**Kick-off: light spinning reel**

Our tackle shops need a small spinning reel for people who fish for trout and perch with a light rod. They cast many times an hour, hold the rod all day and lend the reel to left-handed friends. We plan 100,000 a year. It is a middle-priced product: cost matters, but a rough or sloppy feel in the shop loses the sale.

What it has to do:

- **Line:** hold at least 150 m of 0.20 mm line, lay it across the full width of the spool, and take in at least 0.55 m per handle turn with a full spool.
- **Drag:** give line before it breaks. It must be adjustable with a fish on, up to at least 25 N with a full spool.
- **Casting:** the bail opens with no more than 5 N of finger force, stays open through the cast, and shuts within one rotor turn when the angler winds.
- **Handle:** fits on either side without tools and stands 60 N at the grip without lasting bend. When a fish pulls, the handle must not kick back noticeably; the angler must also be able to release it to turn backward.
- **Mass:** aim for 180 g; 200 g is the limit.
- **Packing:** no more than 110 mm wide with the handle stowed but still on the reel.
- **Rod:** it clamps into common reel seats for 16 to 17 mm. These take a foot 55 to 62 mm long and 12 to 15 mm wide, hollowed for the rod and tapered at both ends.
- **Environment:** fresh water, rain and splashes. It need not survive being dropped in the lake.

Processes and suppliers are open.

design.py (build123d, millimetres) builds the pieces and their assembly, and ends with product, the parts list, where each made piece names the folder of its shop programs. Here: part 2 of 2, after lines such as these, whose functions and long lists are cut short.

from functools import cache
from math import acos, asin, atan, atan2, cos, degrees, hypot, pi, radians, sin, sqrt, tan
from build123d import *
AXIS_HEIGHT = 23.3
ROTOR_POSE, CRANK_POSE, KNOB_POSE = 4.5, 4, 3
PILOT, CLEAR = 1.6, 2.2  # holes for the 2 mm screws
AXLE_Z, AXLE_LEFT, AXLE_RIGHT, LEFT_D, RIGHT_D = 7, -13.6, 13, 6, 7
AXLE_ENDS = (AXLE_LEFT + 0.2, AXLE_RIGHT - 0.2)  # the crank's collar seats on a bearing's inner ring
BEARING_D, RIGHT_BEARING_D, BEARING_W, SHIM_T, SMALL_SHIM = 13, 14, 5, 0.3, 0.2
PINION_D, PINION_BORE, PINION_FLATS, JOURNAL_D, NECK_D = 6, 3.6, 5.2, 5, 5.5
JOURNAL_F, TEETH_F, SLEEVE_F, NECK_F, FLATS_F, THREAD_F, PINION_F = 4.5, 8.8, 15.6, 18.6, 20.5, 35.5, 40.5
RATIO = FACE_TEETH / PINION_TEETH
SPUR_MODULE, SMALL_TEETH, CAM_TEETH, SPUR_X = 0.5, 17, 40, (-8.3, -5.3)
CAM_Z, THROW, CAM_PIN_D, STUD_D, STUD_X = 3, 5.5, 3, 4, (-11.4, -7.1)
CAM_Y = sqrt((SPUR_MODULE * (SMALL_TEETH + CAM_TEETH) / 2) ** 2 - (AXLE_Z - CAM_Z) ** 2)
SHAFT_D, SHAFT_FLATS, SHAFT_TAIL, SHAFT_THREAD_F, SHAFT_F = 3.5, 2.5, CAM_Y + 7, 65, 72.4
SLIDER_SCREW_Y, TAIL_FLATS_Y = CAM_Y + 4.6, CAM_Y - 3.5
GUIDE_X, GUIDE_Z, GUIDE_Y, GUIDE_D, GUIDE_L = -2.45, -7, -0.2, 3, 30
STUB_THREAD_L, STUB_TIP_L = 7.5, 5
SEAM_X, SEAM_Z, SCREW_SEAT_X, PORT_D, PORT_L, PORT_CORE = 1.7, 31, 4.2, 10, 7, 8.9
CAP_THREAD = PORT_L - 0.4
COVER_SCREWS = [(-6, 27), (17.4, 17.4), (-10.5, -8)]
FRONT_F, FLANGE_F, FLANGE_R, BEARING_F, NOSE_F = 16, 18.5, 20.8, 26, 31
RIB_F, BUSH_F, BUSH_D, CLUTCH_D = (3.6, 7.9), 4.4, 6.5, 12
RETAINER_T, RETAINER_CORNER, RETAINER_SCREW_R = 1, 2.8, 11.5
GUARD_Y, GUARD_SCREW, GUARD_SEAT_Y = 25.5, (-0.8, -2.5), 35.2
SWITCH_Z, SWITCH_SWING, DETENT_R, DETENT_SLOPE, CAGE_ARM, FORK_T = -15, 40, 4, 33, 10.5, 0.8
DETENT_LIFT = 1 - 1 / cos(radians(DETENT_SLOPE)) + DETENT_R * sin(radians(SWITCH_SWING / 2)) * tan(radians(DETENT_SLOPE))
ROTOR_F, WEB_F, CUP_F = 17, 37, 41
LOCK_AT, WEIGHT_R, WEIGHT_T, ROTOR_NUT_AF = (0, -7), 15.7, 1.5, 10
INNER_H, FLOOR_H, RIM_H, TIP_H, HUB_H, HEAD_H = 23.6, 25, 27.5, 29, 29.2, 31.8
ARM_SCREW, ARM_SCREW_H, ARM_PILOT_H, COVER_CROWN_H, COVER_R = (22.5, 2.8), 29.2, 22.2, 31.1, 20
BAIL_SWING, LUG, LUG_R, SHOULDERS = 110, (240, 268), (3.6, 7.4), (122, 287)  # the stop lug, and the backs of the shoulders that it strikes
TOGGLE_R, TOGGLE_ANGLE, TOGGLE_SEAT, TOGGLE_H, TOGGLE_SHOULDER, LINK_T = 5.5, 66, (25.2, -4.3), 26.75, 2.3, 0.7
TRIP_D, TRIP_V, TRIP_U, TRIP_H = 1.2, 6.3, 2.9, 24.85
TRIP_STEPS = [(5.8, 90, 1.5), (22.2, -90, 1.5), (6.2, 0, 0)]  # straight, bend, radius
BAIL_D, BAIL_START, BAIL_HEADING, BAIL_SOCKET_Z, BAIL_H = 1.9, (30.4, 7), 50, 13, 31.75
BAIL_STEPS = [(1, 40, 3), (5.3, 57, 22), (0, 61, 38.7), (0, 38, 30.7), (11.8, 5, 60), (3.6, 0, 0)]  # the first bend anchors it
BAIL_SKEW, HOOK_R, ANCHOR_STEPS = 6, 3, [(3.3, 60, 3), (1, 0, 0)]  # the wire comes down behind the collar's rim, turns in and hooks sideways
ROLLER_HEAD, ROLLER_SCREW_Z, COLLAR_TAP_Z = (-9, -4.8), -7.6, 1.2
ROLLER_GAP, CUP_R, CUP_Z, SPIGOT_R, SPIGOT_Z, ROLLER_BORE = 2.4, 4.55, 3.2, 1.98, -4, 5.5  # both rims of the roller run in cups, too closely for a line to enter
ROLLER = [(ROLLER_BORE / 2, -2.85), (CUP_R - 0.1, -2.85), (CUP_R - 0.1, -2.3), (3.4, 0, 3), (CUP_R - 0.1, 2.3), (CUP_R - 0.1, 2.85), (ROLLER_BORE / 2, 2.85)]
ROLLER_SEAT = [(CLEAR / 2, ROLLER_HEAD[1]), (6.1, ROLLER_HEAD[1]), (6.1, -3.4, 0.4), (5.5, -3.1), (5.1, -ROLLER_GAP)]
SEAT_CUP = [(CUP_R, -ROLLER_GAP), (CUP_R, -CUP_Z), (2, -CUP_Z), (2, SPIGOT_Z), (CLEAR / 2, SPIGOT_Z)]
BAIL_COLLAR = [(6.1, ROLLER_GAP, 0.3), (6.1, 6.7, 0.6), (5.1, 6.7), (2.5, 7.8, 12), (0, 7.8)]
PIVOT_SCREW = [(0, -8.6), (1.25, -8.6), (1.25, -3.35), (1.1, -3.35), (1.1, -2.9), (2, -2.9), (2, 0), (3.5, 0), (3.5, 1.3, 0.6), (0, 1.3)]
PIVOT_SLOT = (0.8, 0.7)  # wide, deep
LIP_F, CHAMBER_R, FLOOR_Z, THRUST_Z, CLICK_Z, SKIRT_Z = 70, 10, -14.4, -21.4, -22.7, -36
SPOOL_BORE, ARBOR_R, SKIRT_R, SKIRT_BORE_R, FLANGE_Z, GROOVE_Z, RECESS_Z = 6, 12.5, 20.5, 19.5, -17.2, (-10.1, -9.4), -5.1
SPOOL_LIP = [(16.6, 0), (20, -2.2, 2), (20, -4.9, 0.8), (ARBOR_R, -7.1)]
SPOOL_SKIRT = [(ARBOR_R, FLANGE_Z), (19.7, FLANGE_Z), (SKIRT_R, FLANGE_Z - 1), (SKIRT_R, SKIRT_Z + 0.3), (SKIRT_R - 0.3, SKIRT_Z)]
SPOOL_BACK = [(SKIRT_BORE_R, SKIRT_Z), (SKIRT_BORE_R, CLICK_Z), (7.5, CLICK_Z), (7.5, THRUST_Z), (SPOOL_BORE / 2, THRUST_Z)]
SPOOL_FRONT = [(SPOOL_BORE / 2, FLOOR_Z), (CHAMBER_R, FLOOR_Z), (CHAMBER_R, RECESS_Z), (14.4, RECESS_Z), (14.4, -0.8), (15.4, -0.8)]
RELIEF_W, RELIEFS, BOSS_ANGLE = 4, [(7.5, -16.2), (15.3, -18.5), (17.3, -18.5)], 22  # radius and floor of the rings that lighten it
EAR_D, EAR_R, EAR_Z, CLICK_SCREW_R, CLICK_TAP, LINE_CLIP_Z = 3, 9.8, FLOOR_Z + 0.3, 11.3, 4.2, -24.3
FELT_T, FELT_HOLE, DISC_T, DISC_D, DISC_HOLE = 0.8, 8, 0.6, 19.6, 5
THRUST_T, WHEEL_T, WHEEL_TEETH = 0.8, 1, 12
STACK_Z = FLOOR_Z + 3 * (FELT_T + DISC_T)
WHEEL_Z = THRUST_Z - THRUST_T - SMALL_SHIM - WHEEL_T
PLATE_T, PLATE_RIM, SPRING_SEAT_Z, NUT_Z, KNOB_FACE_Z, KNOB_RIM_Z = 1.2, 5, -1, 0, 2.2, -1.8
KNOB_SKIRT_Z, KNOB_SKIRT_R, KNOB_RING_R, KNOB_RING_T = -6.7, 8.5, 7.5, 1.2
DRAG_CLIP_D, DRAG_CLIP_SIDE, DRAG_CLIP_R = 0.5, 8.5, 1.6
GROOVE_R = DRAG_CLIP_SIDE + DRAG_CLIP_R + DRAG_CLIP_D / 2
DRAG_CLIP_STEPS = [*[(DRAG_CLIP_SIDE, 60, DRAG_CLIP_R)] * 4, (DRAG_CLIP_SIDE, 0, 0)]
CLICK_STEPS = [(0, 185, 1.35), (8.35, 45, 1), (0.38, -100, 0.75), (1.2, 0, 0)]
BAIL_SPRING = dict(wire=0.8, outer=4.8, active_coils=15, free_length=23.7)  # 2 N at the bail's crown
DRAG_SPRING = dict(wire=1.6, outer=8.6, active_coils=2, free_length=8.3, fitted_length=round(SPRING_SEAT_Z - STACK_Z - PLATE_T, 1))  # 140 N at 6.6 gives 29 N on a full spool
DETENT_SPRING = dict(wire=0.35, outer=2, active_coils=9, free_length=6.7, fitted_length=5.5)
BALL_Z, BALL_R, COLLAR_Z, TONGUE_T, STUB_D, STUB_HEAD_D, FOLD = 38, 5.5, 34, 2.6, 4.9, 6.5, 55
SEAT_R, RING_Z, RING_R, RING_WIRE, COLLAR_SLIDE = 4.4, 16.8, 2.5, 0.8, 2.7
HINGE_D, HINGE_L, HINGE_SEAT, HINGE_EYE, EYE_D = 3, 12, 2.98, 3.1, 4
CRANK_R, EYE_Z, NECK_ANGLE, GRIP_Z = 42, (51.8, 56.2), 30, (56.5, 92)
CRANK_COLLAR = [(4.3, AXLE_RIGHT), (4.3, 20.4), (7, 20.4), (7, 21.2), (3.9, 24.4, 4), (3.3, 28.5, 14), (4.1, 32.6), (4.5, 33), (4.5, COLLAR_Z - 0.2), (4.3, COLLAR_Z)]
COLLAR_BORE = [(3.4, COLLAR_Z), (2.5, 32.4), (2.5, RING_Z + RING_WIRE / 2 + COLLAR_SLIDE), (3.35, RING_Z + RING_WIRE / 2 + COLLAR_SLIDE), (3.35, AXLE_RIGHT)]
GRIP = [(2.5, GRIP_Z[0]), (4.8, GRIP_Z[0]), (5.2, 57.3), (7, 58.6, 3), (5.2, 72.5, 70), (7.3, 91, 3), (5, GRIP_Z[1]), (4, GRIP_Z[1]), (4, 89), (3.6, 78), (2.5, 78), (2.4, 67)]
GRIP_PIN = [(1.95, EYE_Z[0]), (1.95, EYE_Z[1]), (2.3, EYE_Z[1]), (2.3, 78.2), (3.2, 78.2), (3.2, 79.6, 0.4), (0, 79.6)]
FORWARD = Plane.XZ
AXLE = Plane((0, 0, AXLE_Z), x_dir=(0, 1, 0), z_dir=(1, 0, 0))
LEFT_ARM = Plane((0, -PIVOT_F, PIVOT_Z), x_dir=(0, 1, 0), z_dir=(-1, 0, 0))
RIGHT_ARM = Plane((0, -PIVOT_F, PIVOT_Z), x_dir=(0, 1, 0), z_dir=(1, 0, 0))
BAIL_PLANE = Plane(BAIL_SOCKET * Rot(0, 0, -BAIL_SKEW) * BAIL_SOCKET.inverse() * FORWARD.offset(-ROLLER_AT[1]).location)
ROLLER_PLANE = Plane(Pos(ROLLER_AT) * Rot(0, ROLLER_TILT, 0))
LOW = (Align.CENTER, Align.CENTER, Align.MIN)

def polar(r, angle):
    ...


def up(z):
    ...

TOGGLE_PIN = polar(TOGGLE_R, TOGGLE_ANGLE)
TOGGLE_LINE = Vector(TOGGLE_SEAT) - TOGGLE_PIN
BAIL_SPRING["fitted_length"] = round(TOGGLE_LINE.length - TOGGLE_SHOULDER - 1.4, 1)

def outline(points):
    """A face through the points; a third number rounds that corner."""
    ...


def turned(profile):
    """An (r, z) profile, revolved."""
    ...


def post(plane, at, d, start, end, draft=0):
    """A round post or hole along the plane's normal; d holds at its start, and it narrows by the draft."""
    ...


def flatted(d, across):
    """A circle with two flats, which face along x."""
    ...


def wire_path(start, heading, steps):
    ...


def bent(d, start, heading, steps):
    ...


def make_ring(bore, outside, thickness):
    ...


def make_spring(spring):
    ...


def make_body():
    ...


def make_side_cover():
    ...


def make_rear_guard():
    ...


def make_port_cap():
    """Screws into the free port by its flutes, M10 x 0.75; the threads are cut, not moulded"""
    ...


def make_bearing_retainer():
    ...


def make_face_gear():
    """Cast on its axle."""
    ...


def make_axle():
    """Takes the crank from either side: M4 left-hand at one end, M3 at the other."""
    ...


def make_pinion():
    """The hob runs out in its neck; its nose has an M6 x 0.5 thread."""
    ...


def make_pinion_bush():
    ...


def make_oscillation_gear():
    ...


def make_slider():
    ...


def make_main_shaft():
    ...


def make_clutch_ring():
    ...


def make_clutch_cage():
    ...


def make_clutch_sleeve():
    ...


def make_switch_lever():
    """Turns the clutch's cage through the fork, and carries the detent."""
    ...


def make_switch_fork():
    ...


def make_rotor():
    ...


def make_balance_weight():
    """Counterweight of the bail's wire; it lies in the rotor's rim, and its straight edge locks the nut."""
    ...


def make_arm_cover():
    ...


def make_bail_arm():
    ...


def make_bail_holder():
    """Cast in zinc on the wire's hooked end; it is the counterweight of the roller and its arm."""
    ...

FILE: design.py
def collar_place():
    """The roller's frame, turned so that x points to where the wire comes down; and that point in it."""
    end = ROLLER_PLANE.to_local_coords(BAIL_PLANE.from_local_coords(wire_path(BAIL_START, BAIL_HEADING, BAIL_STEPS)[1]))
    return ROLLER_PLANE.location * Rot(0, 0, degrees(atan2(end.Y, end.X))), Vector(hypot(end.X, end.Y), end.Z)


COLLAR_PLACE, HOOK_START = collar_place()
HOOK_PLACE = BAIL_PLANE.location.inverse() * COLLAR_PLACE


@cache
def make_bail_wire():
    hook, (r, z, _), _ = wire_path(HOOK_START, -90, [(0, -90, HOOK_R)])
    paths = [wire_path(BAIL_START, BAIL_HEADING, BAIL_STEPS)[0], HOOK_PLACE * (Plane.XZ * hook), HOOK_PLACE * up(z) * wire_path((r, 0), 180, ANCHOR_STEPS)[0]]
    with BuildPart() as wire:
        with BuildSketch(Plane(Vector(BAIL_START), z_dir=polar(1, BAIL_HEADING))):
            Circle(BAIL_D / 2)
        sweep(path=Wire([edge for path in paths for edge in path.edges()]))
    return wire.part


def wire_in(place):
    return place.inverse() * BAIL_PLANE.location * make_bail_wire()


def collar_form(underside):
    """Its tail leads the line off the wire and round the rim."""
    with BuildPart() as collar:
        centre = HOOK_START - (HOOK_R, 0)
        for at, lean, d in ((centre + polar(HOOK_R, -42), 42, BAIL_D + 0.2), (centre + polar(HOOK_R + 0.1, -68), 68, 3.9), (Vector(3.5, 5.1), 90, 4.6)):
            with BuildSketch(Plane(Pos(at.X, 0, at.Y) * Rot(0, lean, 0) * Rot(0, 0, 180))):
                Circle(d / 2)
        loft(ruled=True)
        add(turned(underside + BAIL_COLLAR))
    return collar.part


def make_bail_collar():
    """Cast on the wire's other hooked end; the roller runs on its spigot."""
    with BuildPart() as collar:
        add(collar_form([(0, ROLLER_GAP)]))
        add(post(Plane.XY, (0, 0), 2 * CUP_R, ROLLER_GAP, CUP_Z), mode=Mode.SUBTRACT)
        add(post(Plane.XY, (0, 0), 2 * SPIGOT_R, SPIGOT_Z, CUP_Z))
        add([post(Plane.XY, (0, 0), 2, SPIGOT_Z, COLLAR_TAP_Z), post(Plane.XY, (0, 0), PILOT, SPIGOT_Z, COLLAR_TAP_Z + 0.7), wire_in(COLLAR_PLACE)], mode=Mode.SUBTRACT)
    return collar.part


def make_line_roller():
    return turned(ROLLER)


def make_roller_seat():
    return turned(ROLLER_SEAT + SEAT_CUP)


ROLLER_BUSH_L = 2 * (CUP_Z - SMALL_SHIM) - 0.12


def make_roller_bush():
    return make_ring(4.1, ROLLER_BORE + 0.06, ROLLER_BUSH_L)


def make_pivot_screw():
    """Shoulder screw, M2.5."""
    with BuildPart() as screw:
        add(turned(PIVOT_SCREW))
        with Locations((0, 0, PIVOT_SCREW[-1][1])):
            Box(8, PIVOT_SLOT[0], 2 * PIVOT_SLOT[1], mode=Mode.SUBTRACT)
    return screw.part


SPRING_GUIDE = [(-2.3, -2.3, 2.2), (TOGGLE_SHOULDER, -2.3, 0.3), (TOGGLE_SHOULDER, -1.4), (25.4, -1.4, 0.3), (25.4, 1.4, 0.3), (TOGGLE_SHOULDER, 1.4), (TOGGLE_SHOULDER, 2.3, 0.3), (-2.3, 2.3, 2.2)]


def make_spring_guide():
    with BuildPart() as guide:
        extrude(outline(SPRING_GUIDE), LINK_T)
        Hole(1.2)
    return guide.part


TRIP_START = (-TRIP_U, TRIP_H + TRIP_STEPS[0][0] + TRIP_STEPS[0][2])


def make_trip_lever():
    return bent(TRIP_D, TRIP_START, -90, TRIP_STEPS)


# ---------------------------------------------------------------- spool and drag

@cache
def make_spool():
    with BuildPart() as spool:
        add(turned(SPOOL_LIP + SPOOL_SKIRT + SPOOL_BACK + SPOOL_FRONT))
        for r, floor in RELIEFS:
            add(up(CLICK_Z) * make_ring(2 * r - RELIEF_W, 2 * r + RELIEF_W, floor - CLICK_Z), mode=Mode.SUBTRACT)
        with BuildSketch(Plane.XY.offset(CLICK_Z)):  # leaves a boss for the click screw
            with BuildLine(mode=Mode.PRIVATE):
                arc = CenterArc((0, 0), CLICK_SCREW_R + 0.1, BOSS_ANGLE, 360 - 2 * BOSS_ANGLE)
            SlotArc(arc, RELIEF_W)
        extrude(amount=RELIEFS[-1][1] - CLICK_Z, mode=Mode.SUBTRACT)
        holes = [post(Plane.XY, (0, 0), 2 * GROOVE_R, *GROOVE_Z), *[post(Plane.XY, (0, side * EAR_R), EAR_D, EAR_Z, 0) for side in (-1, 1)]]
        holes += [post(Plane.XY, (CLICK_SCREW_R, 0), d, CLICK_Z, CLICK_Z + depth) for d, depth in ((2, CLICK_TAP), (PILOT, CLICK_TAP + 0.7))]
        add(holes + [post(Plane.XZ, (0, LINE_CLIP_Z), 2.1, 18, 22)], mode=Mode.SUBTRACT)
    return spool.part


CLIP_PEG, CLIP_HEAD = SKIRT_R - SKIRT_BORE_R + 0.06, (3, 0.5)


def under_clip():
    """The skirt, whose curve keeps the clip from turning, and the mouth that takes the line."""
    with BuildPart() as room:
        add(post(Plane.XZ, (0, -SKIRT_R), 2 * SKIRT_R, -20, 20))
        with BuildSketch(Plane.YZ):
            Polygon((-4.5, -0.3), (-8, 0.8), (-8, -0.3), align=None)
        extrude(amount=3, both=True)
    return room.part


def line_clip_blank(peg=CLIP_PEG + CLIP_HEAD[1] * (CLIP_HEAD[0] / 2) ** 2):
    with BuildPart() as clip:
        with BuildSketch(Plane.YZ):
            add(outline([(3, -0.2), (3, 0.85), (-5.3, 0.85, 3), (-8, 1.65), (-8, -0.2)]))
        extrude(amount=3, both=True)
        with BuildSketch(Plane.XY.offset(-1)), Locations((0, -2.5)):
            SlotOverall(9.4, 3.8, rotation=90)
        extrude(amount=3, mode=Mode.INTERSECT)
        add(under_clip(), mode=Mode.SUBTRACT)
        add(post(Plane.XY, (0, 0), 2, 0.2, -peg))
    return clip.part


def make_line_clip():
    """Its peg is staked inside the skirt."""
    with BuildPart() as clip:
        add(line_clip_blank(CLIP_PEG))
        add(post(Plane.XY, (0, 0), CLIP_HEAD[0], -CLIP_PEG, -CLIP_PEG - CLIP_HEAD[1]))
    return clip.part


def make_felt_washer():
    return make_ring(FELT_HOLE, DISC_D, FELT_T)


def key_hole():
    return flatted(SHAFT_D + 0.1, SHAFT_FLATS + 0.1)


def make_spool_bush():
    """The spool's round journal and thrust face; it grips the shaft's flats and keeps click wheel and shim on."""
    with BuildPart() as bush:
        add([post(Plane.XY, (0, 0), 10.8, -THRUST_T, 0), post(Plane.XY, (0, 0), SPOOL_BORE - 0.08, 0, FLOOR_Z - THRUST_Z - 0.1)])
        extrude(flatted(SHAFT_D - 0.04, SHAFT_FLATS - 0.08), 10, both=True, mode=Mode.SUBTRACT)
    return bush.part


def make_keyed_washer():
    with BuildPart() as washer:
        with BuildSketch():
            Circle(DISC_D / 2)
            add(key_hole(), mode=Mode.SUBTRACT)
        extrude(amount=DISC_T)
    return washer.part


def make_eared_washer():
    with BuildPart() as washer:
        with BuildSketch():
            Circle(DISC_D / 2)
            SlotCenterToCenter(2 * EAR_R, EAR_D - 0.3, rotation=90)
            Circle(DISC_HOLE / 2, mode=Mode.SUBTRACT)
        extrude(amount=DISC_T)
    return washer.part


def make_click_wheel():
    with BuildPart() as wheel:
        with BuildSketch():
            Circle(5.5)
            with PolarLocations(6.2, WHEEL_TEETH):
                Circle(1.05, mode=Mode.SUBTRACT)
            add(key_hole(), mode=Mode.SUBTRACT)
        extrude(amount=WHEEL_T)
    return wheel.part


CLICK_D, CLICK_START, CLICK_HEADING = 0.4, polar(1.35, 240) + (CLICK_SCREW_R, 0), 330


def make_click_spring():
    return bent(CLICK_D, CLICK_START, CLICK_HEADING, CLICK_STEPS)


DRAG_CLIP_START, DRAG_CLIP_HEADING = polar(DRAG_CLIP_SIDE, -60) + polar(DRAG_CLIP_R, -30), 60


def make_drag_clip():
    return bent(DRAG_CLIP_D, DRAG_CLIP_START, DRAG_CLIP_HEADING, DRAG_CLIP_STEPS)

@cache
def make_drag_knob():
    with BuildPart() as bar:
        with BuildSketch(Plane.XY.offset(1)) as barrel:
            with BuildLine():
                for side in (-1, 1):
                    ThreePointArc((-13.5, side * 3), (0, side * 3.7), (13.5, side * 3))
                    Line((side * 13.5, -3), (side * 13.5, 3))
            make_face()
            fillet(barrel.vertices(), 2.4)
        extrude(amount=7.5, taper=12)
        add(post(Plane.XZ, (0, -22), 60, -5, 5), mode=Mode.INTERSECT)
        fillet(bar.faces().sort_by(Axis.Z)[-1].edges(), 0.9)
    with BuildPart() as mark:
        with BuildSketch():
            with BuildLine():
                ThreePointArc((-2.6, 0), (0, 1), (2.6, 0))
                Line((2.6, 0), (-2.6, 0))
            make_face()
        revolve(axis=Axis.X)
        add(up(-0.85) * scale(mark.part, 0.5, about=(0, 0, 0), mode=Mode.PRIVATE), mode=Mode.SUBTRACT)
    with BuildPart() as knob:
        add(turned([(0, 3.4), (3, 3.4), (4, 2.5), (4.3, 2.9), (4.7, 2.9), (5.1, KNOB_FACE_Z), (12.1, KNOB_FACE_Z), (14, 1), (14.05, KNOB_RIM_Z), (12.8, KNOB_RIM_Z), (12, 0.7), (KNOB_SKIRT_R + 0.1, 0.7),
                    (KNOB_SKIRT_R, KNOB_SKIRT_Z), (KNOB_RING_R, KNOB_SKIRT_Z), (KNOB_RING_R, KNOB_SKIRT_Z + KNOB_RING_T), (6.75, KNOB_SKIRT_Z + KNOB_RING_T), (6.65, 0.7), (4.4, 0.7), (4.3, SPRING_SEAT_Z), (0, SPRING_SEAT_Z)]))
        add(bar.part)
        with Locations(*[Rot(0, 0, side + 40 * k) * Pos(9.8, 0, KNOB_FACE_Z + 0.5) for side in (90, -90) for k in (-1, 0, 1)]):
            add(mark.part, mode=Mode.SUBTRACT)
        add(up(NUT_Z) * make_drag_nut(), mode=Mode.SUBTRACT)  # moulded over its nut
        add([post(Plane.XY, (0, 0), 3.6, SPRING_SEAT_Z, NUT_Z), post(Plane.XY, (0, 0), 3, NUT_Z, 5.7), *[post(Plane.XY, polar(6.45, 30 * k), 1.5, KNOB_SKIRT_Z, 0.7, 0.7) for k in range(12)]], mode=Mode.SUBTRACT)
        add([post(Plane.XY, (side * x, 0), d, 0.7, top, 2) for side in (-1, 1) for x, d, top in ((5.5, 2, 5.2), (10.1, 2.8, 4.2))], mode=Mode.SUBTRACT)
    return knob.part


def make_pressure_plate():
    """Keyed to the shaft; its tongue clicks in the knob's flutes."""
    with BuildPart() as plate:
        add(turned([(0, 0), (5.6, 0), (5.7, PLATE_RIM), (6.45, PLATE_RIM), (6.45, PLATE_RIM + 1.8), (4.8, PLATE_RIM + 1.8), (4.7, PLATE_T), (0, PLATE_T)]))
        with BuildSketch(Plane.XY.offset(PLATE_T + 0.3)), Locations((5.5, 1.6), (5.5, -1.6)):
            Rectangle(3, 1)
        extrude(amount=7, taper=-0.6, mode=Mode.SUBTRACT)
        add(post(Plane.XY, (6.35, 0), 1.2, PLATE_RIM, PLATE_RIM + 1.8))
        extrude(key_hole(), PLATE_T, mode=Mode.SUBTRACT)
    return plate.part


def make_knob_retainer():
    """Sunk in the knob's skirt and welded there ultrasonically, by a shear joint."""
    return make_ring(11.9, 2 * KNOB_RING_R, KNOB_RING_T)


# ---------------------------------------------------------------- crank

STUB_END = AXLE_RIGHT - STUB_THREAD_L
CRANK_STUB = [(0, STUB_END - STUB_TIP_L), (1.2, STUB_END - STUB_TIP_L), (1.5, STUB_END - STUB_TIP_L + 0.3), (1.5, STUB_END), (2, STUB_END + 0.5), (2, AXLE_RIGHT + 2),
              (STUB_D / 2, AXLE_RIGHT + 2.5), (STUB_D / 2, 32.7), (STUB_HEAD_D / 2, COLLAR_Z + 0.1), (STUB_HEAD_D / 2, BALL_Z + STUB_HEAD_D / 2, 3.2), (0, BALL_Z + STUB_HEAD_D / 2)]
TONGUE_Z = BALL_Z - BALL_R - 0.7


def make_crank_stub():
    """M4 left-hand for the right port, M3 at its tip for the left one."""
    with BuildPart() as stub:
        add(turned(CRANK_STUB))
        with Locations(*[(0, side * (TONGUE_T / 2 + 1), TONGUE_Z) for side in (-1, 1)]):
            Box(8, 2, 10, align=LOW, mode=Mode.SUBTRACT)
        with Locations((0, 0, RING_Z)):
            Torus(RING_R + 0.1, 0.5, mode=Mode.SUBTRACT)
        add(post(Plane.XZ, (0, BALL_Z), HINGE_EYE, -3, 3), mode=Mode.SUBTRACT)
    return stub.part


def make_crank_collar():
    return turned(CRANK_COLLAR + COLLAR_BORE)


def make_hinge_slot():
    """Its ends stop the tongue, straight and folded."""
    with BuildPart() as slot:
        with BuildSketch(Plane.XZ):
            Circle(STUB_HEAD_D / 2 + 0.1)
            for angle in (0, FOLD / 2, FOLD):
                Rectangle(STUB_HEAD_D + 0.2, 9, rotation=angle, align=(Align.CENTER, Align.MAX))
        extrude(amount=3, both=True)
        with BuildSketch(Plane.XY.offset(3.5)):
            Rectangle(20, TONGUE_T + 0.1)
        extrude(amount=-12, mode=Mode.INTERSECT)
    return slot.part.moved(Pos(0, 0, BALL_Z))


@cache
def crank_forging():
    neck = Plane(Pos(0, 0, BALL_Z) * Rot(0, NECK_ANGLE, 0))
    eye = sum(EYE_Z) / 2
    with BuildPart() as arm:
        with BuildSketch(neck.offset(10.9)):
            Circle(3.05)
        for x, z, angle, r in ((8.5, 50.7, 52, 2.9), (13.5, 53, 76, 2.7), (22, eye - 0.1, 88, 2.5), (32, eye, 90, 2.25), (CRANK_R - 1, eye, 90, 2.1)):
            with BuildSketch(Plane(Pos(x, 0, z) * Rot(0, angle, 0))):
                Circle(r)
        loft()
        add(neck * turned([(0, 3), (3.2, 3), (3, 6, 1.5), (3.45, 7.4, 1.5), (3.3, 9.3), (3.05, 9.6), (3.3, 9.9), (3.25, 10.9, 0.15), (0, 10.9)]))  # a shallow waist, for strength
        with Locations((0, 0, BALL_Z)):
            Sphere(BALL_R)
        split(bisect_by=Plane.XY.offset(COLLAR_Z))
        add(post(Plane.XY, (0, 0), 2 * SEAT_R, COLLAR_Z, BALL_Z))
        add(Pos(CRANK_R, 0) * turned([(0, EYE_Z[0]), (4, EYE_Z[0], 1.2), (4, EYE_Z[1], 1.2), (0, EYE_Z[1])]))
        add([post(Plane.XZ, (0, BALL_Z), 3.8, side * 5, side * 6) for side in (-1, 1)], mode=Mode.SUBTRACT)
    return arm.part


def make_crank_arm():
    with BuildPart() as arm:
        add(crank_forging())
        add(make_hinge_slot(), mode=Mode.SUBTRACT)  # milled
        add([post(Plane.XZ, (0, BALL_Z), HINGE_SEAT, -6, 6), post(Plane.XY, (CRANK_R, 0), EYE_D, *EYE_Z)], mode=Mode.SUBTRACT)
    return arm.part


def make_grip():
    return turned(GRIP)


def make_grip_cap():
    return turned([(0, GRIP_Z[1] + 0.4), (2, GRIP_Z[1] + 0.4, 8), (3.96, GRIP_Z[1]), (3.96, 89), (2.9, 89), (2.8, 91), (0, 91)])


def make_grip_pin():
    """Its end is riveted over the crank's eye."""
    return turned([(0, EYE_Z[0] - 0.7), (2.6, EYE_Z[0] - 0.7, 0.5), (2.6, EYE_Z[0]), *GRIP_PIN])


# ---------------------------------------------------------------- standard parts

def make_screw(length, tapping=True):
    """2 mm pan head screw with a cross recess."""
    head_r, tip = (1.9, [(0.2, -length), (1, 1.6 - length)]) if tapping else (2, [(0.75, -length), (1, 0.25 - length)])
    with BuildPart() as screw:
        add(turned([(0, -length), *tip, (1, 0), (head_r, 0), (head_r, 1.6, 0.8), (0, 1.6)]))
        with BuildSketch(Plane.XY.offset(1.6)):
            Rectangle(2, 0.5)
            Rectangle(0.5, 2)
        extrude(amount=-0.9, mode=Mode.SUBTRACT)
    return screw.part


def make_nut(d, across, height):
    with BuildPart() as nut:
        with BuildSketch():
            RegularPolygon(across / 2, 6, major_radius=False)
            Circle(d / 2, mode=Mode.SUBTRACT)
        extrude(amount=height)
    return nut.part


def make_drag_nut():
    return make_nut(3, 5.5, 2.4)


def make_hinge_pin():
    return turned([(0, 0), (HINGE_D / 2 - 0.13, 0), (HINGE_D / 2, 0.5), (HINGE_D / 2, HINGE_L, 0.24), (0, HINGE_L)])


def make_bearing_rings(bore, outside):
    """Inner ring, and outer ring with balls and shields."""
    land, rim = bore / 2 + 1.1, outside / 2 - 1.1
    outer = [(land + 0.05, 0.3), (rim, 0.3), (rim, 0), (outside / 2, 0)]
    return make_ring(bore, 2 * land, BEARING_W), turned(outer + [(r, BEARING_W - z) for r, z in outer[::-1]])


def make_snap_ring():
    with BuildPart() as ring:
        Torus(RING_R, RING_WIRE / 2, major_angle=330)
    return ring.part


def make_ball():
    with BuildPart() as ball:
        Sphere(1)
    return ball.part


if __name__ == "__main__":
    reel = up(AXIS_HEIGHT)
    front, side = reel * FORWARD.location, reel * Plane.YZ.location
    gear = reel * AXLE.location * Rot(0, 0, ROTOR_POSE / RATIO)
    crank = reel * AXLE.location * Rot(0, 0, CRANK_POSE)
    grip = crank * Pos(CRANK_R, 0)
    cam = side * Pos(CAM_Y, CAM_Z)
    rotor = reel * Rot(0, ROTOR_POSE, 0)
    pinion, left, right, roller = (rotor * plane.location for plane in (FORWARD, LEFT_ARM, RIGHT_ARM, ROLLER_PLANE))
    toggle = left * Pos(TOGGLE_PIN) * up(TOGGLE_H) * Rot(0, 0, degrees(atan2(TOGGLE_LINE.Y, TOGGLE_LINE.X)))
    spool = front * up(LIP_F)
    knob = spool * Rot(0, 0, KNOB_POSE)
    switch = front * Pos(0, SWITCH_Z) * Rot(0, 0, -SWITCH_SWING / 2)
    cage_angle = degrees(asin(-SWITCH_Z * sin(radians(SWITCH_SWING / 2)) / CAGE_ARM)) - SWITCH_SWING / 2
    ball = switch * Pos(0, -DETENT_R, FRONT_F - 1 + DETENT_LIFT)
    bearings, right_bearing = [gear * up(AXLE_LEFT), front * up(BEARING_F)], gear * up(AXLE_RIGHT - BEARING_W)
    (inner, outer), (right_inner, right_outer) = make_bearing_rings(LEFT_D, BEARING_D), make_bearing_rings(RIGHT_D, RIGHT_BEARING_D)
    screw, long_screw, felt, keyed = make_screw(6), make_screw(8), make_felt_washer(), make_keyed_washer()
    washer, shim, arm_cover, pivot_screw = make_ring(2.2, 5, 0.3), make_ring(4.05, 8, SMALL_SHIM), make_arm_cover(), make_pivot_screw()
    flip = Rot(180, 0, 0)

    assembly = Compound(children=[
        reel * make_body(),  # Body
        reel * make_side_cover(),  # Side cover
        *[side * Pos(*at, SCREW_SEAT_X) * long_screw for at in COVER_SCREWS],  # Cover screw
        reel * make_rear_guard(),  # Rear guard
        front * Pos(*GUARD_SCREW, -GUARD_SEAT_Y) * flip * long_screw,  # Guard screw
        reel * AXLE.location * up(AXLE_LEFT - PORT_L) * flip * make_port_cap(),  # Port cap
        front * up(NOSE_F) * make_bearing_retainer(),  # Bearing retainer
        *[front * Pos(polar(RETAINER_SCREW_R, 90 + 120 * k)) * up(NOSE_F + RETAINER_T) * long_screw for k in range(3)],  # Retainer screw
        *[place * outer for place in bearings],  # Bearing outer ring
        *[place * inner for place in bearings],  # Bearing inner ring
        right_bearing * right_outer,  # Right bearing outer ring
        right_bearing * right_inner,  # Right bearing inner ring
        gear * make_axle(),  # Axle
        gear * make_face_gear(),  # Face gear
        gear * up(AXLE_LEFT + BEARING_W) * make_ring(LEFT_D + 0.05, 8, SHIM_T),  # Left shim
        right_bearing * up(-SHIM_T) * make_ring(RIGHT_D + 0.05, 9, SHIM_T),  # Right shim
        pinion * make_pinion(),  # Pinion
        front * up(BUSH_F) * make_pinion_bush(),  # Pinion bush
        front * make_clutch_ring(),  # Clutch ring
        front * Rot(0, 0, cage_angle) * make_clutch_cage(),  # Clutch cage
        pinion * make_clutch_sleeve(),  # Clutch sleeve
        switch * make_switch_lever(),  # Switch lever
        switch * up(FLANGE_F + 0.1) * make_switch_fork(),  # Switch fork
        switch * up(FLANGE_F + 0.1 + FORK_T) * washer,  # Switch washer
        switch * up(FLANGE_F + 0.4 + FORK_T) * screw,  # Switch screw
        ball * make_ball(),  # Detent ball
        ball * up(-1 - DETENT_SPRING["fitted_length"]) * make_spring(DETENT_SPRING),  # Detent spring
        cam * make_oscillation_gear(),  # Oscillation gear
        cam * up(STUD_X[1]) * washer,  # Stud washer
        cam * up(STUD_X[1] + 0.3) * make_screw(5),  # Stud screw
        side * Pos(CAM_Y, 0) * make_slider(),  # Slider
        side * Pos(SLIDER_SCREW_Y, 0, SHAFT_FLATS / 2) * make_screw(6, False),  # Slider screw
        front * Pos(GUIDE_X, GUIDE_Z, -GUIDE_Y - GUIDE_L) * post(Plane.XY, (0, 0), GUIDE_D, 0, GUIDE_L),  # Guide pin
        front * make_main_shaft(),  # Main shaft
        rotor * make_rotor(),  # Rotor
        pinion * up(WEB_F) * make_nut(PINION_D, ROTOR_NUT_AF, 3),  # Rotor nut
        pinion * up(WEB_F) * make_balance_weight(),  # Balance weight
        pinion * Pos(*LOCK_AT, WEB_F + WEIGHT_T) * make_screw(5),  # Lock screw
        *[arm * arm_cover for arm in (left, right)],  # Arm cover
        *[arm * Pos(*ARM_SCREW, ARM_SCREW_H) * screw for arm in (left, right)],  # Arm cover screw
        *[arm * up(HEAD_H + 0.1) * pivot_screw for arm in (left, right)],  # Pivot screw
        left * make_bail_arm(),  # Bail arm
        right * make_bail_holder(),  # Bail holder
        rotor * BAIL_PLANE.location * make_bail_wire(),  # Bail wire
        rotor * COLLAR_PLACE * make_bail_collar(),  # Bail collar
        roller * make_line_roller(),  # Line roller
        roller * up(-ROLLER_BUSH_L / 2) * make_roller_bush(),  # Roller bush
        *[roller * up(z) * shim for z in (-CUP_Z, CUP_Z - SMALL_SHIM)],  # Roller washer
        roller * make_roller_seat(),  # Roller seat
        roller * up(ROLLER_SCREW_Z) * flip * make_screw(8, False),  # Roller screw
        toggle * up(-LINK_T / 2) * make_spring_guide(),  # Spring guide
        toggle * Rot(0, 90, 0) * up(TOGGLE_SHOULDER) * make_spring(BAIL_SPRING),  # Bail spring
        left * Pos(0, TRIP_V) * Rot(90, 0, 0) * make_trip_lever(),  # Trip lever
        spool * up(WHEEL_Z) * make_click_wheel(),  # Click wheel
        spool * up(WHEEL_Z + WHEEL_T) * shim,  # Spool shim
        spool * up(THRUST_Z) * make_spool_bush(),  # Spool bush
        spool * make_spool(),  # Spool
        spool * Pos(0, -SKIRT_R, LINE_CLIP_Z) * Rot(90, 0, 0) * make_line_clip(),  # Line clip
        spool * up(CLICK_Z - CLICK_D / 2) * make_click_spring(),  # Click spring
        spool * Pos(CLICK_SCREW_R, 0, CLICK_Z - CLICK_D) * flip * make_screw(4, False),  # Click screw
        *[spool * up(FLOOR_Z + k * (FELT_T + DISC_T)) * felt for k in range(3)],  # Felt washer
        *[spool * up(FLOOR_Z + FELT_T + k * (FELT_T + DISC_T)) * keyed for k in (0, 2)],  # Keyed washer
        spool * up(FLOOR_Z + 2 * FELT_T + DISC_T) * make_eared_washer(),  # Eared washer
        spool * up(sum(GROOVE_Z) / 2) * make_drag_clip(),  # Drag clip
        spool * up(STACK_Z) * make_pressure_plate(),  # Pressure plate
        spool * up(STACK_Z + PLATE_T) * make_spring(DRAG_SPRING),  # Drag spring
        knob * up(NUT_Z) * make_drag_nut(),  # Drag nut
        knob * make_drag_knob(),  # Drag knob
        knob * up(KNOB_SKIRT_Z) * make_knob_retainer(),  # Knob retainer
        crank * make_crank_collar(),  # Crank collar
        crank * make_crank_stub(),  # Crank stub
        crank * up(RING_Z) * make_snap_ring(),  # Collar ring
        crank * Pos(0, -HINGE_L / 2, BALL_Z) * Rot(-90, 0, 0) * make_hinge_pin(),  # Hinge pin
        crank * make_crank_arm(),  # Crank arm
        grip * make_grip_pin(),  # Grip pin
        grip * make_grip(),  # Grip
        grip * make_grip_cap(),  # Grip cap
    ])

    def at(place, *point):
        return [round(v, 3) for v in (place * Pos(*(point or (0, 0, 0)))).position]

    def way(place, *direction):
        return [round(v, 4) for v in (Rot(*place.orientation) * Pos(*(direction or (0, 0, 1)))).position]

    def copies(name, *numbers):
        return [f"{name}-{k}" for k in numbers]

    def one(*names):
        return [f"{name}-1" for name in names]

    def put(names, direction, travel):
        return {"put": one(names) if isinstance(names, str) else names, "from": direction, "travel": travel}

    SILVER, NYLON, ACETAL, BRASS = "#c4c5c8 paint", "PA6-GF30", "acetal (POM)", "brass C360"
    STAINLESS, SPRING, HARDENED = "stainless steel 304", "stainless spring steel 301", "stainless steel 420"

    made = {
        "Body": (NYLON, SILVER), "Side cover": (NYLON, SILVER), "Rear guard": ("ABS", SILVER), "Port cap": ("ABS", SILVER),
        "Bearing retainer": (STAINLESS, "stainless steel"), "Axle": ("stainless steel 303", "stainless steel"), "Face gear": ("zinc", "zinc"),
        "Pinion": (BRASS, "brass"), "Pinion bush": (ACETAL, "white plastic"), "Spool bush": (ACETAL, "white plastic"),
        "Switch lever": (NYLON, "black plastic"), "Switch fork": (STAINLESS, "stainless steel"), "Detent spring": (SPRING, "stainless steel"),
        "Oscillation gear": ("zinc", "zinc"), "Slider": ("zinc", "zinc"), "Main shaft": (HARDENED, "stainless steel"),
        "Rotor": (NYLON, SILVER), "Balance weight": (STAINLESS, "stainless steel"), "Arm cover": ("ABS", SILVER), "Pivot screw": (STAINLESS, "stainless steel"),
        "Bail arm": (NYLON, SILVER), "Bail holder": ("zinc", SILVER), "Bail wire": (SPRING, "blackened steel"), "Bail collar": ("aluminium A380", "black paint"),
        "Line roller": (BRASS, "chrome"), "Roller bush": (ACETAL, "white plastic"), "Roller seat": ("aluminium 6061-T6", "polished aluminium"),
        "Spring guide": (STAINLESS, "stainless steel"), "Bail spring": (SPRING, "stainless steel"), "Trip lever": (SPRING, "stainless steel"),
        "Click wheel": (SPRING, "stainless steel"), "Spool": ("aluminium 6061-T6", "black anodised"), "Line clip": (ACETAL, "black plastic"),
        "Click spring": (SPRING, "stainless steel"), "Felt washer": ("felt", "white felt"), "Keyed washer": (SPRING, "stainless steel"),
        "Eared washer": (STAINLESS, "stainless steel"), "Drag clip": (SPRING, "stainless steel"), "Pressure plate": (ACETAL, "black plastic"),
        "Drag spring": (SPRING, "stainless steel"), "Drag knob": (NYLON, SILVER), "Knob retainer": (NYLON, "black plastic"),
        "Crank collar": ("aluminium 7075-T6", "polished aluminium"), "Crank stub": (HARDENED, "stainless steel"), "Crank arm": ("aluminium 6061-T6", "polished aluminium"),
        "Grip pin": (STAINLESS, "stainless steel"), "Grip": ("PA6", "#262626 plastic"), "Grip cap": ("PA6", "#262626 plastic")}
    bought = {  # slider, roller, click and pivot screws go in with thread locker
        "Cover screw": "TAPPING 2x8", "Guard screw": "TAPPING 2x8", "Retainer screw": "TAPPING 2x8", "Switch screw": "TAPPING 2x6", "Stud screw": "TAPPING 2x5",
        "Arm cover screw": "TAPPING 2x6", "Lock screw": "TAPPING 2x5", "Slider screw": "ISO7045 M2x6", "Roller screw": "ISO7045 M2x8", "Click screw": "ISO7045 M2x4",
        "Bearing outer ring": "BEARING 686", "Bearing inner ring": "BEARING 686", "Stud washer": "ISO7089 M2", "Switch washer": "ISO7089 M2", "Detent ball": "BALL 2",
        "Guide pin": "ISO2338 3x30", "Rotor nut": "thin panel nut M6x0.5, hexagon 10, 3 thick, brass", "Drag nut": "ISO4032 M3", "Hinge pin": "hardened dowel pin 3 m6 x 12, stainless steel C1, ISO 8734",
        "Collar ring": "round wire snap ring DIN 7993 A5, on a shaft 5, wire 0.8, stainless", "Spool shim": "shim ring 4 x 8 x 0.2",
        "Left shim": "shim ring 6 x 8 x 0.3", "Right shim": "shim ring 7 x 9 x 0.3", "Roller washer": "shim ring 4 x 8 x 0.2",  # thicker or thinner ones set mesh and end play
        **{f"Right bearing {ring} ring": "ball bearing 687ZZ, 7 x 14 x 5" for ring in ("outer", "inner")},
        **{f"Clutch {part}": "one-way roller clutch 6 x 12 x 7.5 with sleeve and release cage" for part in ("ring", "cage", "sleeve")}}
    pieces = {name: {"folder": name.lower().replace(" ", "_"), "material": material, "finish": finish} for name, (material, finish) in made.items()}
    pieces |= {name: {"bought": kind, "finish": "stainless steel"} for name, kind in bought.items()}
    pieces["Clutch cage"]["finish"], pieces["Rotor nut"]["finish"] = "black plastic", "brass"
    for name, grams in {"Clutch cage": 0.8, "Bearing outer ring": 1.9, "Right bearing outer ring": 2}.items():
        pieces[name]["grams"] = grams
    pieces["Spool"]["inside"] = "polished aluminium"  # only the ring round the knob is bright, and it is turned after anodising, not masked
    for name in ("Click spring", "Drag clip", "Collar ring"):
        pieces[name]["flexible"] = True
    for name in ("Line clip", "Grip pin"):
        pieces[name]["set"] = True

    def thread(male, d, pitch, start, end):
        return {"male": male, "d": d, "pitch": pitch, "from": start, "to": end}

    # The M4 pair is left-hand, so that winding tightens it; with the crank on the left, the M3 pair holds it and the cap screws into the cover
    pieces["Crank stub"]["threads"] = [thread(True, 4, 0.7, [0, 0, STUB_END], [0, 0, AXLE_RIGHT + 1]) | {"hand": "left"}]
    pieces["Axle"]["threads"] = [thread(False, 4, 0.7, [0, 0, STUB_END - 0.5], [0, 0, AXLE_ENDS[1]]) | {"hand": "left"}]
    pieces["Rotor nut"]["threads"] = [thread(False, PINION_D, 0.5, [0, 0, 0], [0, 0, 3])]
    pieces["Port cap"]["threads"] = [thread(True, PORT_D, 0.75, [0, 0, -CAP_THREAD], [0, 0, 0])]
    pieces["Body"]["threads"] = [thread(False, PORT_D, 0.75, [AXLE_LEFT - PORT_L, 0, AXLE_Z], [AXLE_LEFT, 0, AXLE_Z])]
    pieces["Pivot screw"]["threads"] = [thread(True, 2.5, 0.45, [0, 0, PIVOT_SCREW[1][1]], [0, 0, PIVOT_SCREW[2][1]])]
    pieces["Rotor"]["threads"] = [thread(False, 2.5, 0.45, at(arm.location, 0, 0, INNER_H - 0.4), at(arm.location, 0, 0, TIP_H)) for arm in (LEFT_ARM, RIGHT_ARM)]

    RIGHT, LEFT, AHEAD, BACK = [1, 0, 0], [-1, 0, 0], [0, -1, 0], [0, 1, 0]
    TIGHT, OFF, LOOSE, OUT, FOLDING = 1000, -1900, -1080, -3960, [-1.4, FOLD + 1.2]
    product = {
        "name": "Spinning reel", "yearly": 100000, "pieces": pieces, "stands": False, "mounted": ["Body-1"],
        "bodies": {
            "frame": one("Body"),
            "gear": one("Axle", "Face gear", "Left shim", "Right shim", "Bearing inner ring", "Right bearing inner ring"),
            "stub": one("Crank stub", "Collar ring"), "collar": one("Crank collar"),
            "arm": one("Crank arm", "Hinge pin", "Grip pin"),
            "grip": one("Grip", "Grip cap"),
            "rotor": one("Rotor", "Pinion", "Clutch sleeve", "Rotor nut", "Balance weight", "Lock screw") + ["Bearing inner ring-2"]
            + copies("Arm cover", 1, 2) + copies("Arm cover screw", 1, 2) + copies("Pivot screw", 1, 2),
            "bail": one("Bail arm", "Bail holder", "Bail wire", "Bail collar", "Roller seat", "Roller screw") + copies("Roller washer", 1, 2),
            "roller": one("Line roller", "Roller bush"), "guide": one("Spring guide", "Bail spring"), "trip": one("Trip lever"), "cam": one("Oscillation gear"),
            "shaft": one("Main shaft", "Slider", "Slider screw", "Click wheel", "Spool shim", "Spool bush") + copies("Keyed washer", 1, 2), "plate": one("Pressure plate"),
            "spool": one("Spool", "Line clip", "Click spring", "Click screw", "Eared washer", "Drag clip") + copies("Felt washer", 1, 2, 3),  # the felts float, and slip on either face
            "knob": one("Drag knob", "Drag nut", "Knob retainer"),
            "switch": one("Switch lever", "Switch fork", "Switch washer", "Switch screw"), "ball": one("Detent ball"), "cage": one("Clutch cage")},
        "joins": [one(a, b) + [how] for a, b, how in (
            ("Bail collar", "Bail wire", "overmould"), ("Bail holder", "Bail wire", "overmould"), ("Face gear", "Axle", "overmould"), ("Collar ring", "Crank stub", "snap"),
            ("Pinion bush", "Body", "press"), ("Roller bush", "Line roller", "press"), ("Spool bush", "Main shaft", "press"), ("Hinge pin", "Crank arm", "press"), ("Line clip", "Spool", "stake"),
            ("Drag clip", "Spool", "snap"), ("Drag knob", "Drag nut", "overmould"), ("Knob retainer", "Drag knob", "weld"), ("Grip pin", "Crank arm", "stake"), ("Grip cap", "Grip", "glue"))],
        "joints": [
            {"name": "crank", "type": "hinge", "on": "frame", "moves": "gear", "at": at(gear), "axis": RIGHT, "holds_by": "hand"},
            {"name": "unscrew", "type": "screw", "on": "gear", "moves": "stub", "at": at(gear, 0, 0, 10), "axis": RIGHT, "pitch": -0.7, "range": [OUT, 0], "comes_out": True,
             "holds_by": one("Crank arm", "Crank collar")},
            {"name": "collar", "type": "slide", "on": "stub", "moves": "collar", "at": at(crank, 0, 0, 26), "axis": LEFT, "range": [0, COLLAR_SLIDE], "after": {"unscrew": OUT / 2},
             "holds_by": one("Crank arm", "Crank collar")},
            {"name": "fold", "type": "hinge", "on": "stub", "moves": "arm", "at": at(crank, 0, 0, BALL_Z), "axis": way(crank, 0, 1, 0), "range": FOLDING, "after": {"unscrew": LOOSE, "collar": -0.7 * LOOSE / 360},
             "holds_by": one("Crank arm", "Crank collar")},
            {"name": "grip", "type": "hinge", "on": "arm", "moves": "grip", "at": at(grip, 0, 0, 67), "axis": RIGHT},
            {"name": "rotor", "type": "hinge", "on": "frame", "moves": "rotor", "at": at(front, 0, 0, BEARING_F), "axis": BACK},
            {"name": "cam", "type": "hinge", "on": "frame", "moves": "cam", "at": at(cam, 0, 0, sum(STUD_X) / 2), "axis": RIGHT},
            {"name": "stroke", "type": "slide", "on": "frame", "moves": "shaft", "at": at(front, 0, 0, BEARING_F), "axis": BACK, "range": [-THROW, THROW]},
            {"name": "slip", "type": "hinge", "on": "shaft", "moves": "spool", "at": at(spool, 0, 0, FLOOR_Z), "axis": BACK, "holds_by": one("Felt washer", "Keyed washer")},
            {"name": "drag", "type": "screw", "on": "shaft", "moves": "knob", "at": at(spool), "axis": BACK, "pitch": 0.5, "range": [OFF, TIGHT], "comes_out": True,
             "holds_by": one("Drag spring", "Drag knob")},
            # The plate is captive in the knob, and leaves with it
            {"name": "plate", "type": "slide", "on": "shaft", "moves": "plate", "at": at(spool, 0, 0, STACK_Z), "axis": AHEAD, "range": [0, 14], "comes_out": True},
            {"name": "bail", "type": "hinge", "on": "rotor", "moves": "bail", "at": at(left, 0, 0, HUB_H), "axis": way(right), "range": [0, BAIL_SWING], "holds_by": one("Spring guide", "Bail arm")},
            {"name": "roller", "type": "hinge", "on": "bail", "moves": "roller", "at": at(roller), "axis": way(roller)},
            {"name": "guide", "type": "hinge", "on": "bail", "moves": "guide", "at": at(toggle), "axis": way(right)},
            {"name": "trip", "type": "slide", "on": "rotor", "moves": "trip", "at": at(left, 10, TRIP_V, TRIP_H), "axis": BACK, "range": [0, 2 * TRIP_U]},
            {"name": "switch", "type": "hinge", "on": "frame", "moves": "switch", "at": at(switch, 0, 0, FLANGE_F), "axis": AHEAD, "range": [0, SWITCH_SWING], "holds_by": one("Detent ball", "Body")},
            {"name": "detent", "type": "slide", "on": "switch", "moves": "ball", "at": at(ball), "axis": BACK, "range": [0, round(DETENT_LIFT, 2)]},
            {"name": "cage", "type": "hinge", "on": "frame", "moves": "cage", "at": at(front, 0, 0, FLATS_F), "axis": BACK, "range": [0, 2 * cage_angle]}],
        "stops": [{"joint": "bail", "at": angle, "between": one("Bail arm", "Rotor")} for angle in (0, BAIL_SWING)]
        + [{"joint": "switch", "at": angle, "between": one("Switch fork", "Body")} for angle in (0, SWITCH_SWING)]
        + [{"joint": "fold", "at": angle, "between": one("Crank arm", "Crank stub")} for angle in FOLDING]
        + [{"joint": "unscrew", "at": 0, "between": one("Crank collar", "Right bearing inner ring")},
           {"joint": "collar", "at": 0, "between": one("Crank collar", "Crank arm")}, {"joint": "collar", "at": COLLAR_SLIDE, "between": one("Crank collar", "Collar ring")}],
        "couples": [{"follows": "rotor", "drive": "crank", "ratio": RATIO, "between": one("Pinion", "Face gear")},
                    {"follows": "cam", "drive": "crank", "ratio": -SMALL_TEETH / CAM_TEETH, "between": one("Oscillation gear", "Axle")}],
        "loops": [{"between": ["shaft", "cam"], "type": "slot", "at": at(cam, 0, THROW, -3.5), "axis": RIGHT, "along": [0, 0, 1]},
                  {"between": ["guide", "rotor"], "type": "slot", "at": at(left, *TOGGLE_SEAT, TOGGLE_H), "axis": way(right), "along": way(toggle, 1, 0, 0)},
                  {"between": ["switch", "cage"], "type": "slot", "at": at(front * Rot(0, 0, cage_angle), 0, -CAGE_ARM, FLANGE_F + 0.6), "axis": AHEAD, "along": way(switch, 0, 1, 0)}],
        "followers": [{"joint": "trip", "between": one("Trip lever", "Bail arm", "Body"), "pushed": True}, {"joint": "detent", "between": one("Detent ball", "Body"), "toward": -1},
                      {"joint": "plate", "between": one("Pressure plate", "Knob retainer"), "toward": -1}, {"joint": "clicker", "between": ["clicker", "Drag knob-1"], "toward": -1}],
        "limbs": [{"name": "clicker", "of": "Pressure plate-1", "box": [[4.4, -1.2, PLATE_T + 0.3], [7.2, 1.2, 8]],
                   "at": at(spool, 5.15, 0, STACK_Z + PLATE_T + 0.3), "axis": way(spool, 0, -1, 0), "range": [0, 4]}],
        "plucks": [one("Click spring", "Click wheel")],
        "springs": [
            {"copy": "Bail spring-1", "from": ["guide", at(toggle, TOGGLE_SHOULDER, 0, 0)], "to": ["rotor", at(toggle, TOGGLE_SHOULDER + BAIL_SPRING["fitted_length"], 0, 0)]},
            {"copy": "Drag spring-1", "from": ["plate", at(spool, 0, 0, STACK_Z + PLATE_T)], "to": ["knob", at(spool, 0, 0, SPRING_SEAT_Z)]},
            {"copy": "Detent spring-1", "from": ["switch", at(ball, 0, 0, -1 - DETENT_SPRING["fitted_length"])], "to": ["ball", at(ball, 0, 0, -1)]}],
        "order": [
            {"put": one("Body")},
            {"group": "switch", "steps": [{"put": one("Switch lever")}, put("Detent spring", AHEAD, 12), put("Detent ball", AHEAD, 10)]},
            {"put": ["@switch"], "path": [[0, 4.2, 0], [0, 0, -25]]},
            *[put(name, AHEAD, 40) for name in ("Switch fork", "Switch washer", "Switch screw")],
            put(one("Bearing outer ring", "Bearing inner ring"), RIGHT, 40), put("Pinion bush", AHEAD, 40),
            *[put(name, RIGHT, 40) for name in ("Left shim", "Oscillation gear", "Stud washer", "Stud screw", "Slider")],
            put("Guide pin", BACK, 40), put("Pinion", AHEAD, 50), put(one("Clutch ring", "Clutch cage", "Clutch sleeve"), AHEAD, 40),
            put(["Bearing outer ring-2", "Bearing inner ring-2"], AHEAD, 30), put("Bearing retainer", AHEAD, 30), put(copies("Retainer screw", 1, 2, 3), AHEAD, 30),
            put("Main shaft", AHEAD, 80), put("Slider screw", RIGHT, 30),
            {"group": "gear", "steps": [{"put": one("Axle")}, put("Face gear", RIGHT, 15)]}, put(["@gear"], RIGHT, 40), put("Right shim", RIGHT, 20),
            put(one("Right bearing outer ring", "Right bearing inner ring"), RIGHT, 20), put("Side cover", RIGHT, 30), put(copies("Cover screw", 1, 2, 3), RIGHT, 30),
            put("Rear guard", BACK, 20), put("Guard screw", BACK, 20), put("Port cap", LEFT, 20),
            {"group": "toggle", "steps": [{"put": one("Spring guide")}, put("Bail spring", way(toggle, 1, 0, 0), 25)]},
            {"group": "roller", "steps": [{"put": one("Line roller")}, put("Roller bush", way(roller), 10)]},
            {"group": "bail", "steps": [  # holder and collar, like the face gear, are cast on, not pushed on
                {"put": one("Bail wire")}, put("Bail holder", way(rotor, 0, 0, -1), 12),
                *[put(names, way(roller, 0, 0, -1), 15) for names in ("Bail collar", ["Roller washer-2"], ["@roller"], "Roller washer", "Roller seat")]]},
            {"group": "rotor", "steps": [
                {"put": one("Rotor")},
                *[put(names, way(left), 20) for names in ("Trip lever", ["@toggle"], "Bail arm", "Pivot screw", "Arm cover", "Arm cover screw")],
                *[put(names, way(right), 20) for names in (["Arm cover-2"], ["Arm cover screw-2"])],
                put(["@bail"], way(roller), 50), put("Roller screw", way(roller, 0, 0, -1), 15), put(["Pivot screw-2"], way(right), 15)]},
            put(["@rotor"], AHEAD, 70),
            *[put(name, AHEAD, 50) for name in ("Rotor nut", "Balance weight", "Lock screw", "Click wheel", "Spool shim", "Spool bush")],
            {"group": "spool", "steps": [
                {"put": one("Spool")}, put("Line clip", [0, 0, -1], 10), put("Click spring", BACK, 25), put("Click screw", BACK, 25),
                *[put([name], AHEAD, 25) for name in ("Felt washer-1", "Keyed washer-1", "Felt washer-2", "Eared washer-1", "Felt washer-3", "Keyed washer-2", "Drag clip-1")]]},
            put(["@spool"], AHEAD, 50),
            {"group": "knob", "steps": [  # the knob is moulded over its nut, which stands on a threaded pin
                {"put": one("Drag nut")}, put("Drag knob", AHEAD, 15), *[put(name, BACK, 20) for name in ("Drag spring", "Pressure plate", "Knob retainer")]]},
            put(["@knob"], AHEAD, 25),
            {"group": "crank", "steps": [
                {"put": one("Crank arm")}, put("Crank stub", LEFT, 20), put("Hinge pin", way(crank, 0, 1, 0), 20), put("Grip", RIGHT, 20), put("Grip pin", RIGHT, 50),
                put("Grip cap", RIGHT, 10), put("Crank collar", LEFT, 40), put("Collar ring", LEFT, 20)]},
            put(["@crank"], RIGHT, 30)],
        "spec": {"size": [136.5, 127, 105], "grams": 180,
                 "work": [{"drive": "crank", "by": "hand", "out": "rotor", "travel": 360 * RATIO, "newtons": 470}],
                 "loads": [{"on": "Line roller-1", "newtons": 41, "way": [0.69, -0.71, -0.16], "at": at(roller)}, {"on": "Spool-1", "newtons": 29, "way": [0, 0, 1], "at": at(spool, 0, ARBOR_R, -11.5)},
                           {"on": "Grip-1", "newtons": 60, "way": [0, 0, 1], "at": at(grip, 0, 0, 74)}, {"on": "Grip-1", "newtons": 60, "way": [0, 1, 0], "at": at(grip, 0, 0, 74)},
                           {"joint": "crank", "newton_metres": 2.5}]},
        "show": [
            {"move": {"crank": 19}, "seconds": 0.4}, {"move": {"bail": BAIL_SWING}, "seconds": 0.7},  # roller to the rod, and open for the cast
            {"move": {"crank": 38}, "seconds": 0.3, "steady": True}, {"move": {"crank": 59, "bail": 52}, "seconds": 0.4, "steady": True},  # the ramp trips the bail
            {"move": {"bail": 0}, "seconds": 0.1}, {"move": {"crank": 850}, "seconds": 3.6, "steady": True},  # wind in
            {"move": {"drag": 360}, "seconds": 0.6}, {"move": {"slip": -180}, "seconds": 0.6}],  # set the drag, which gives line
    }
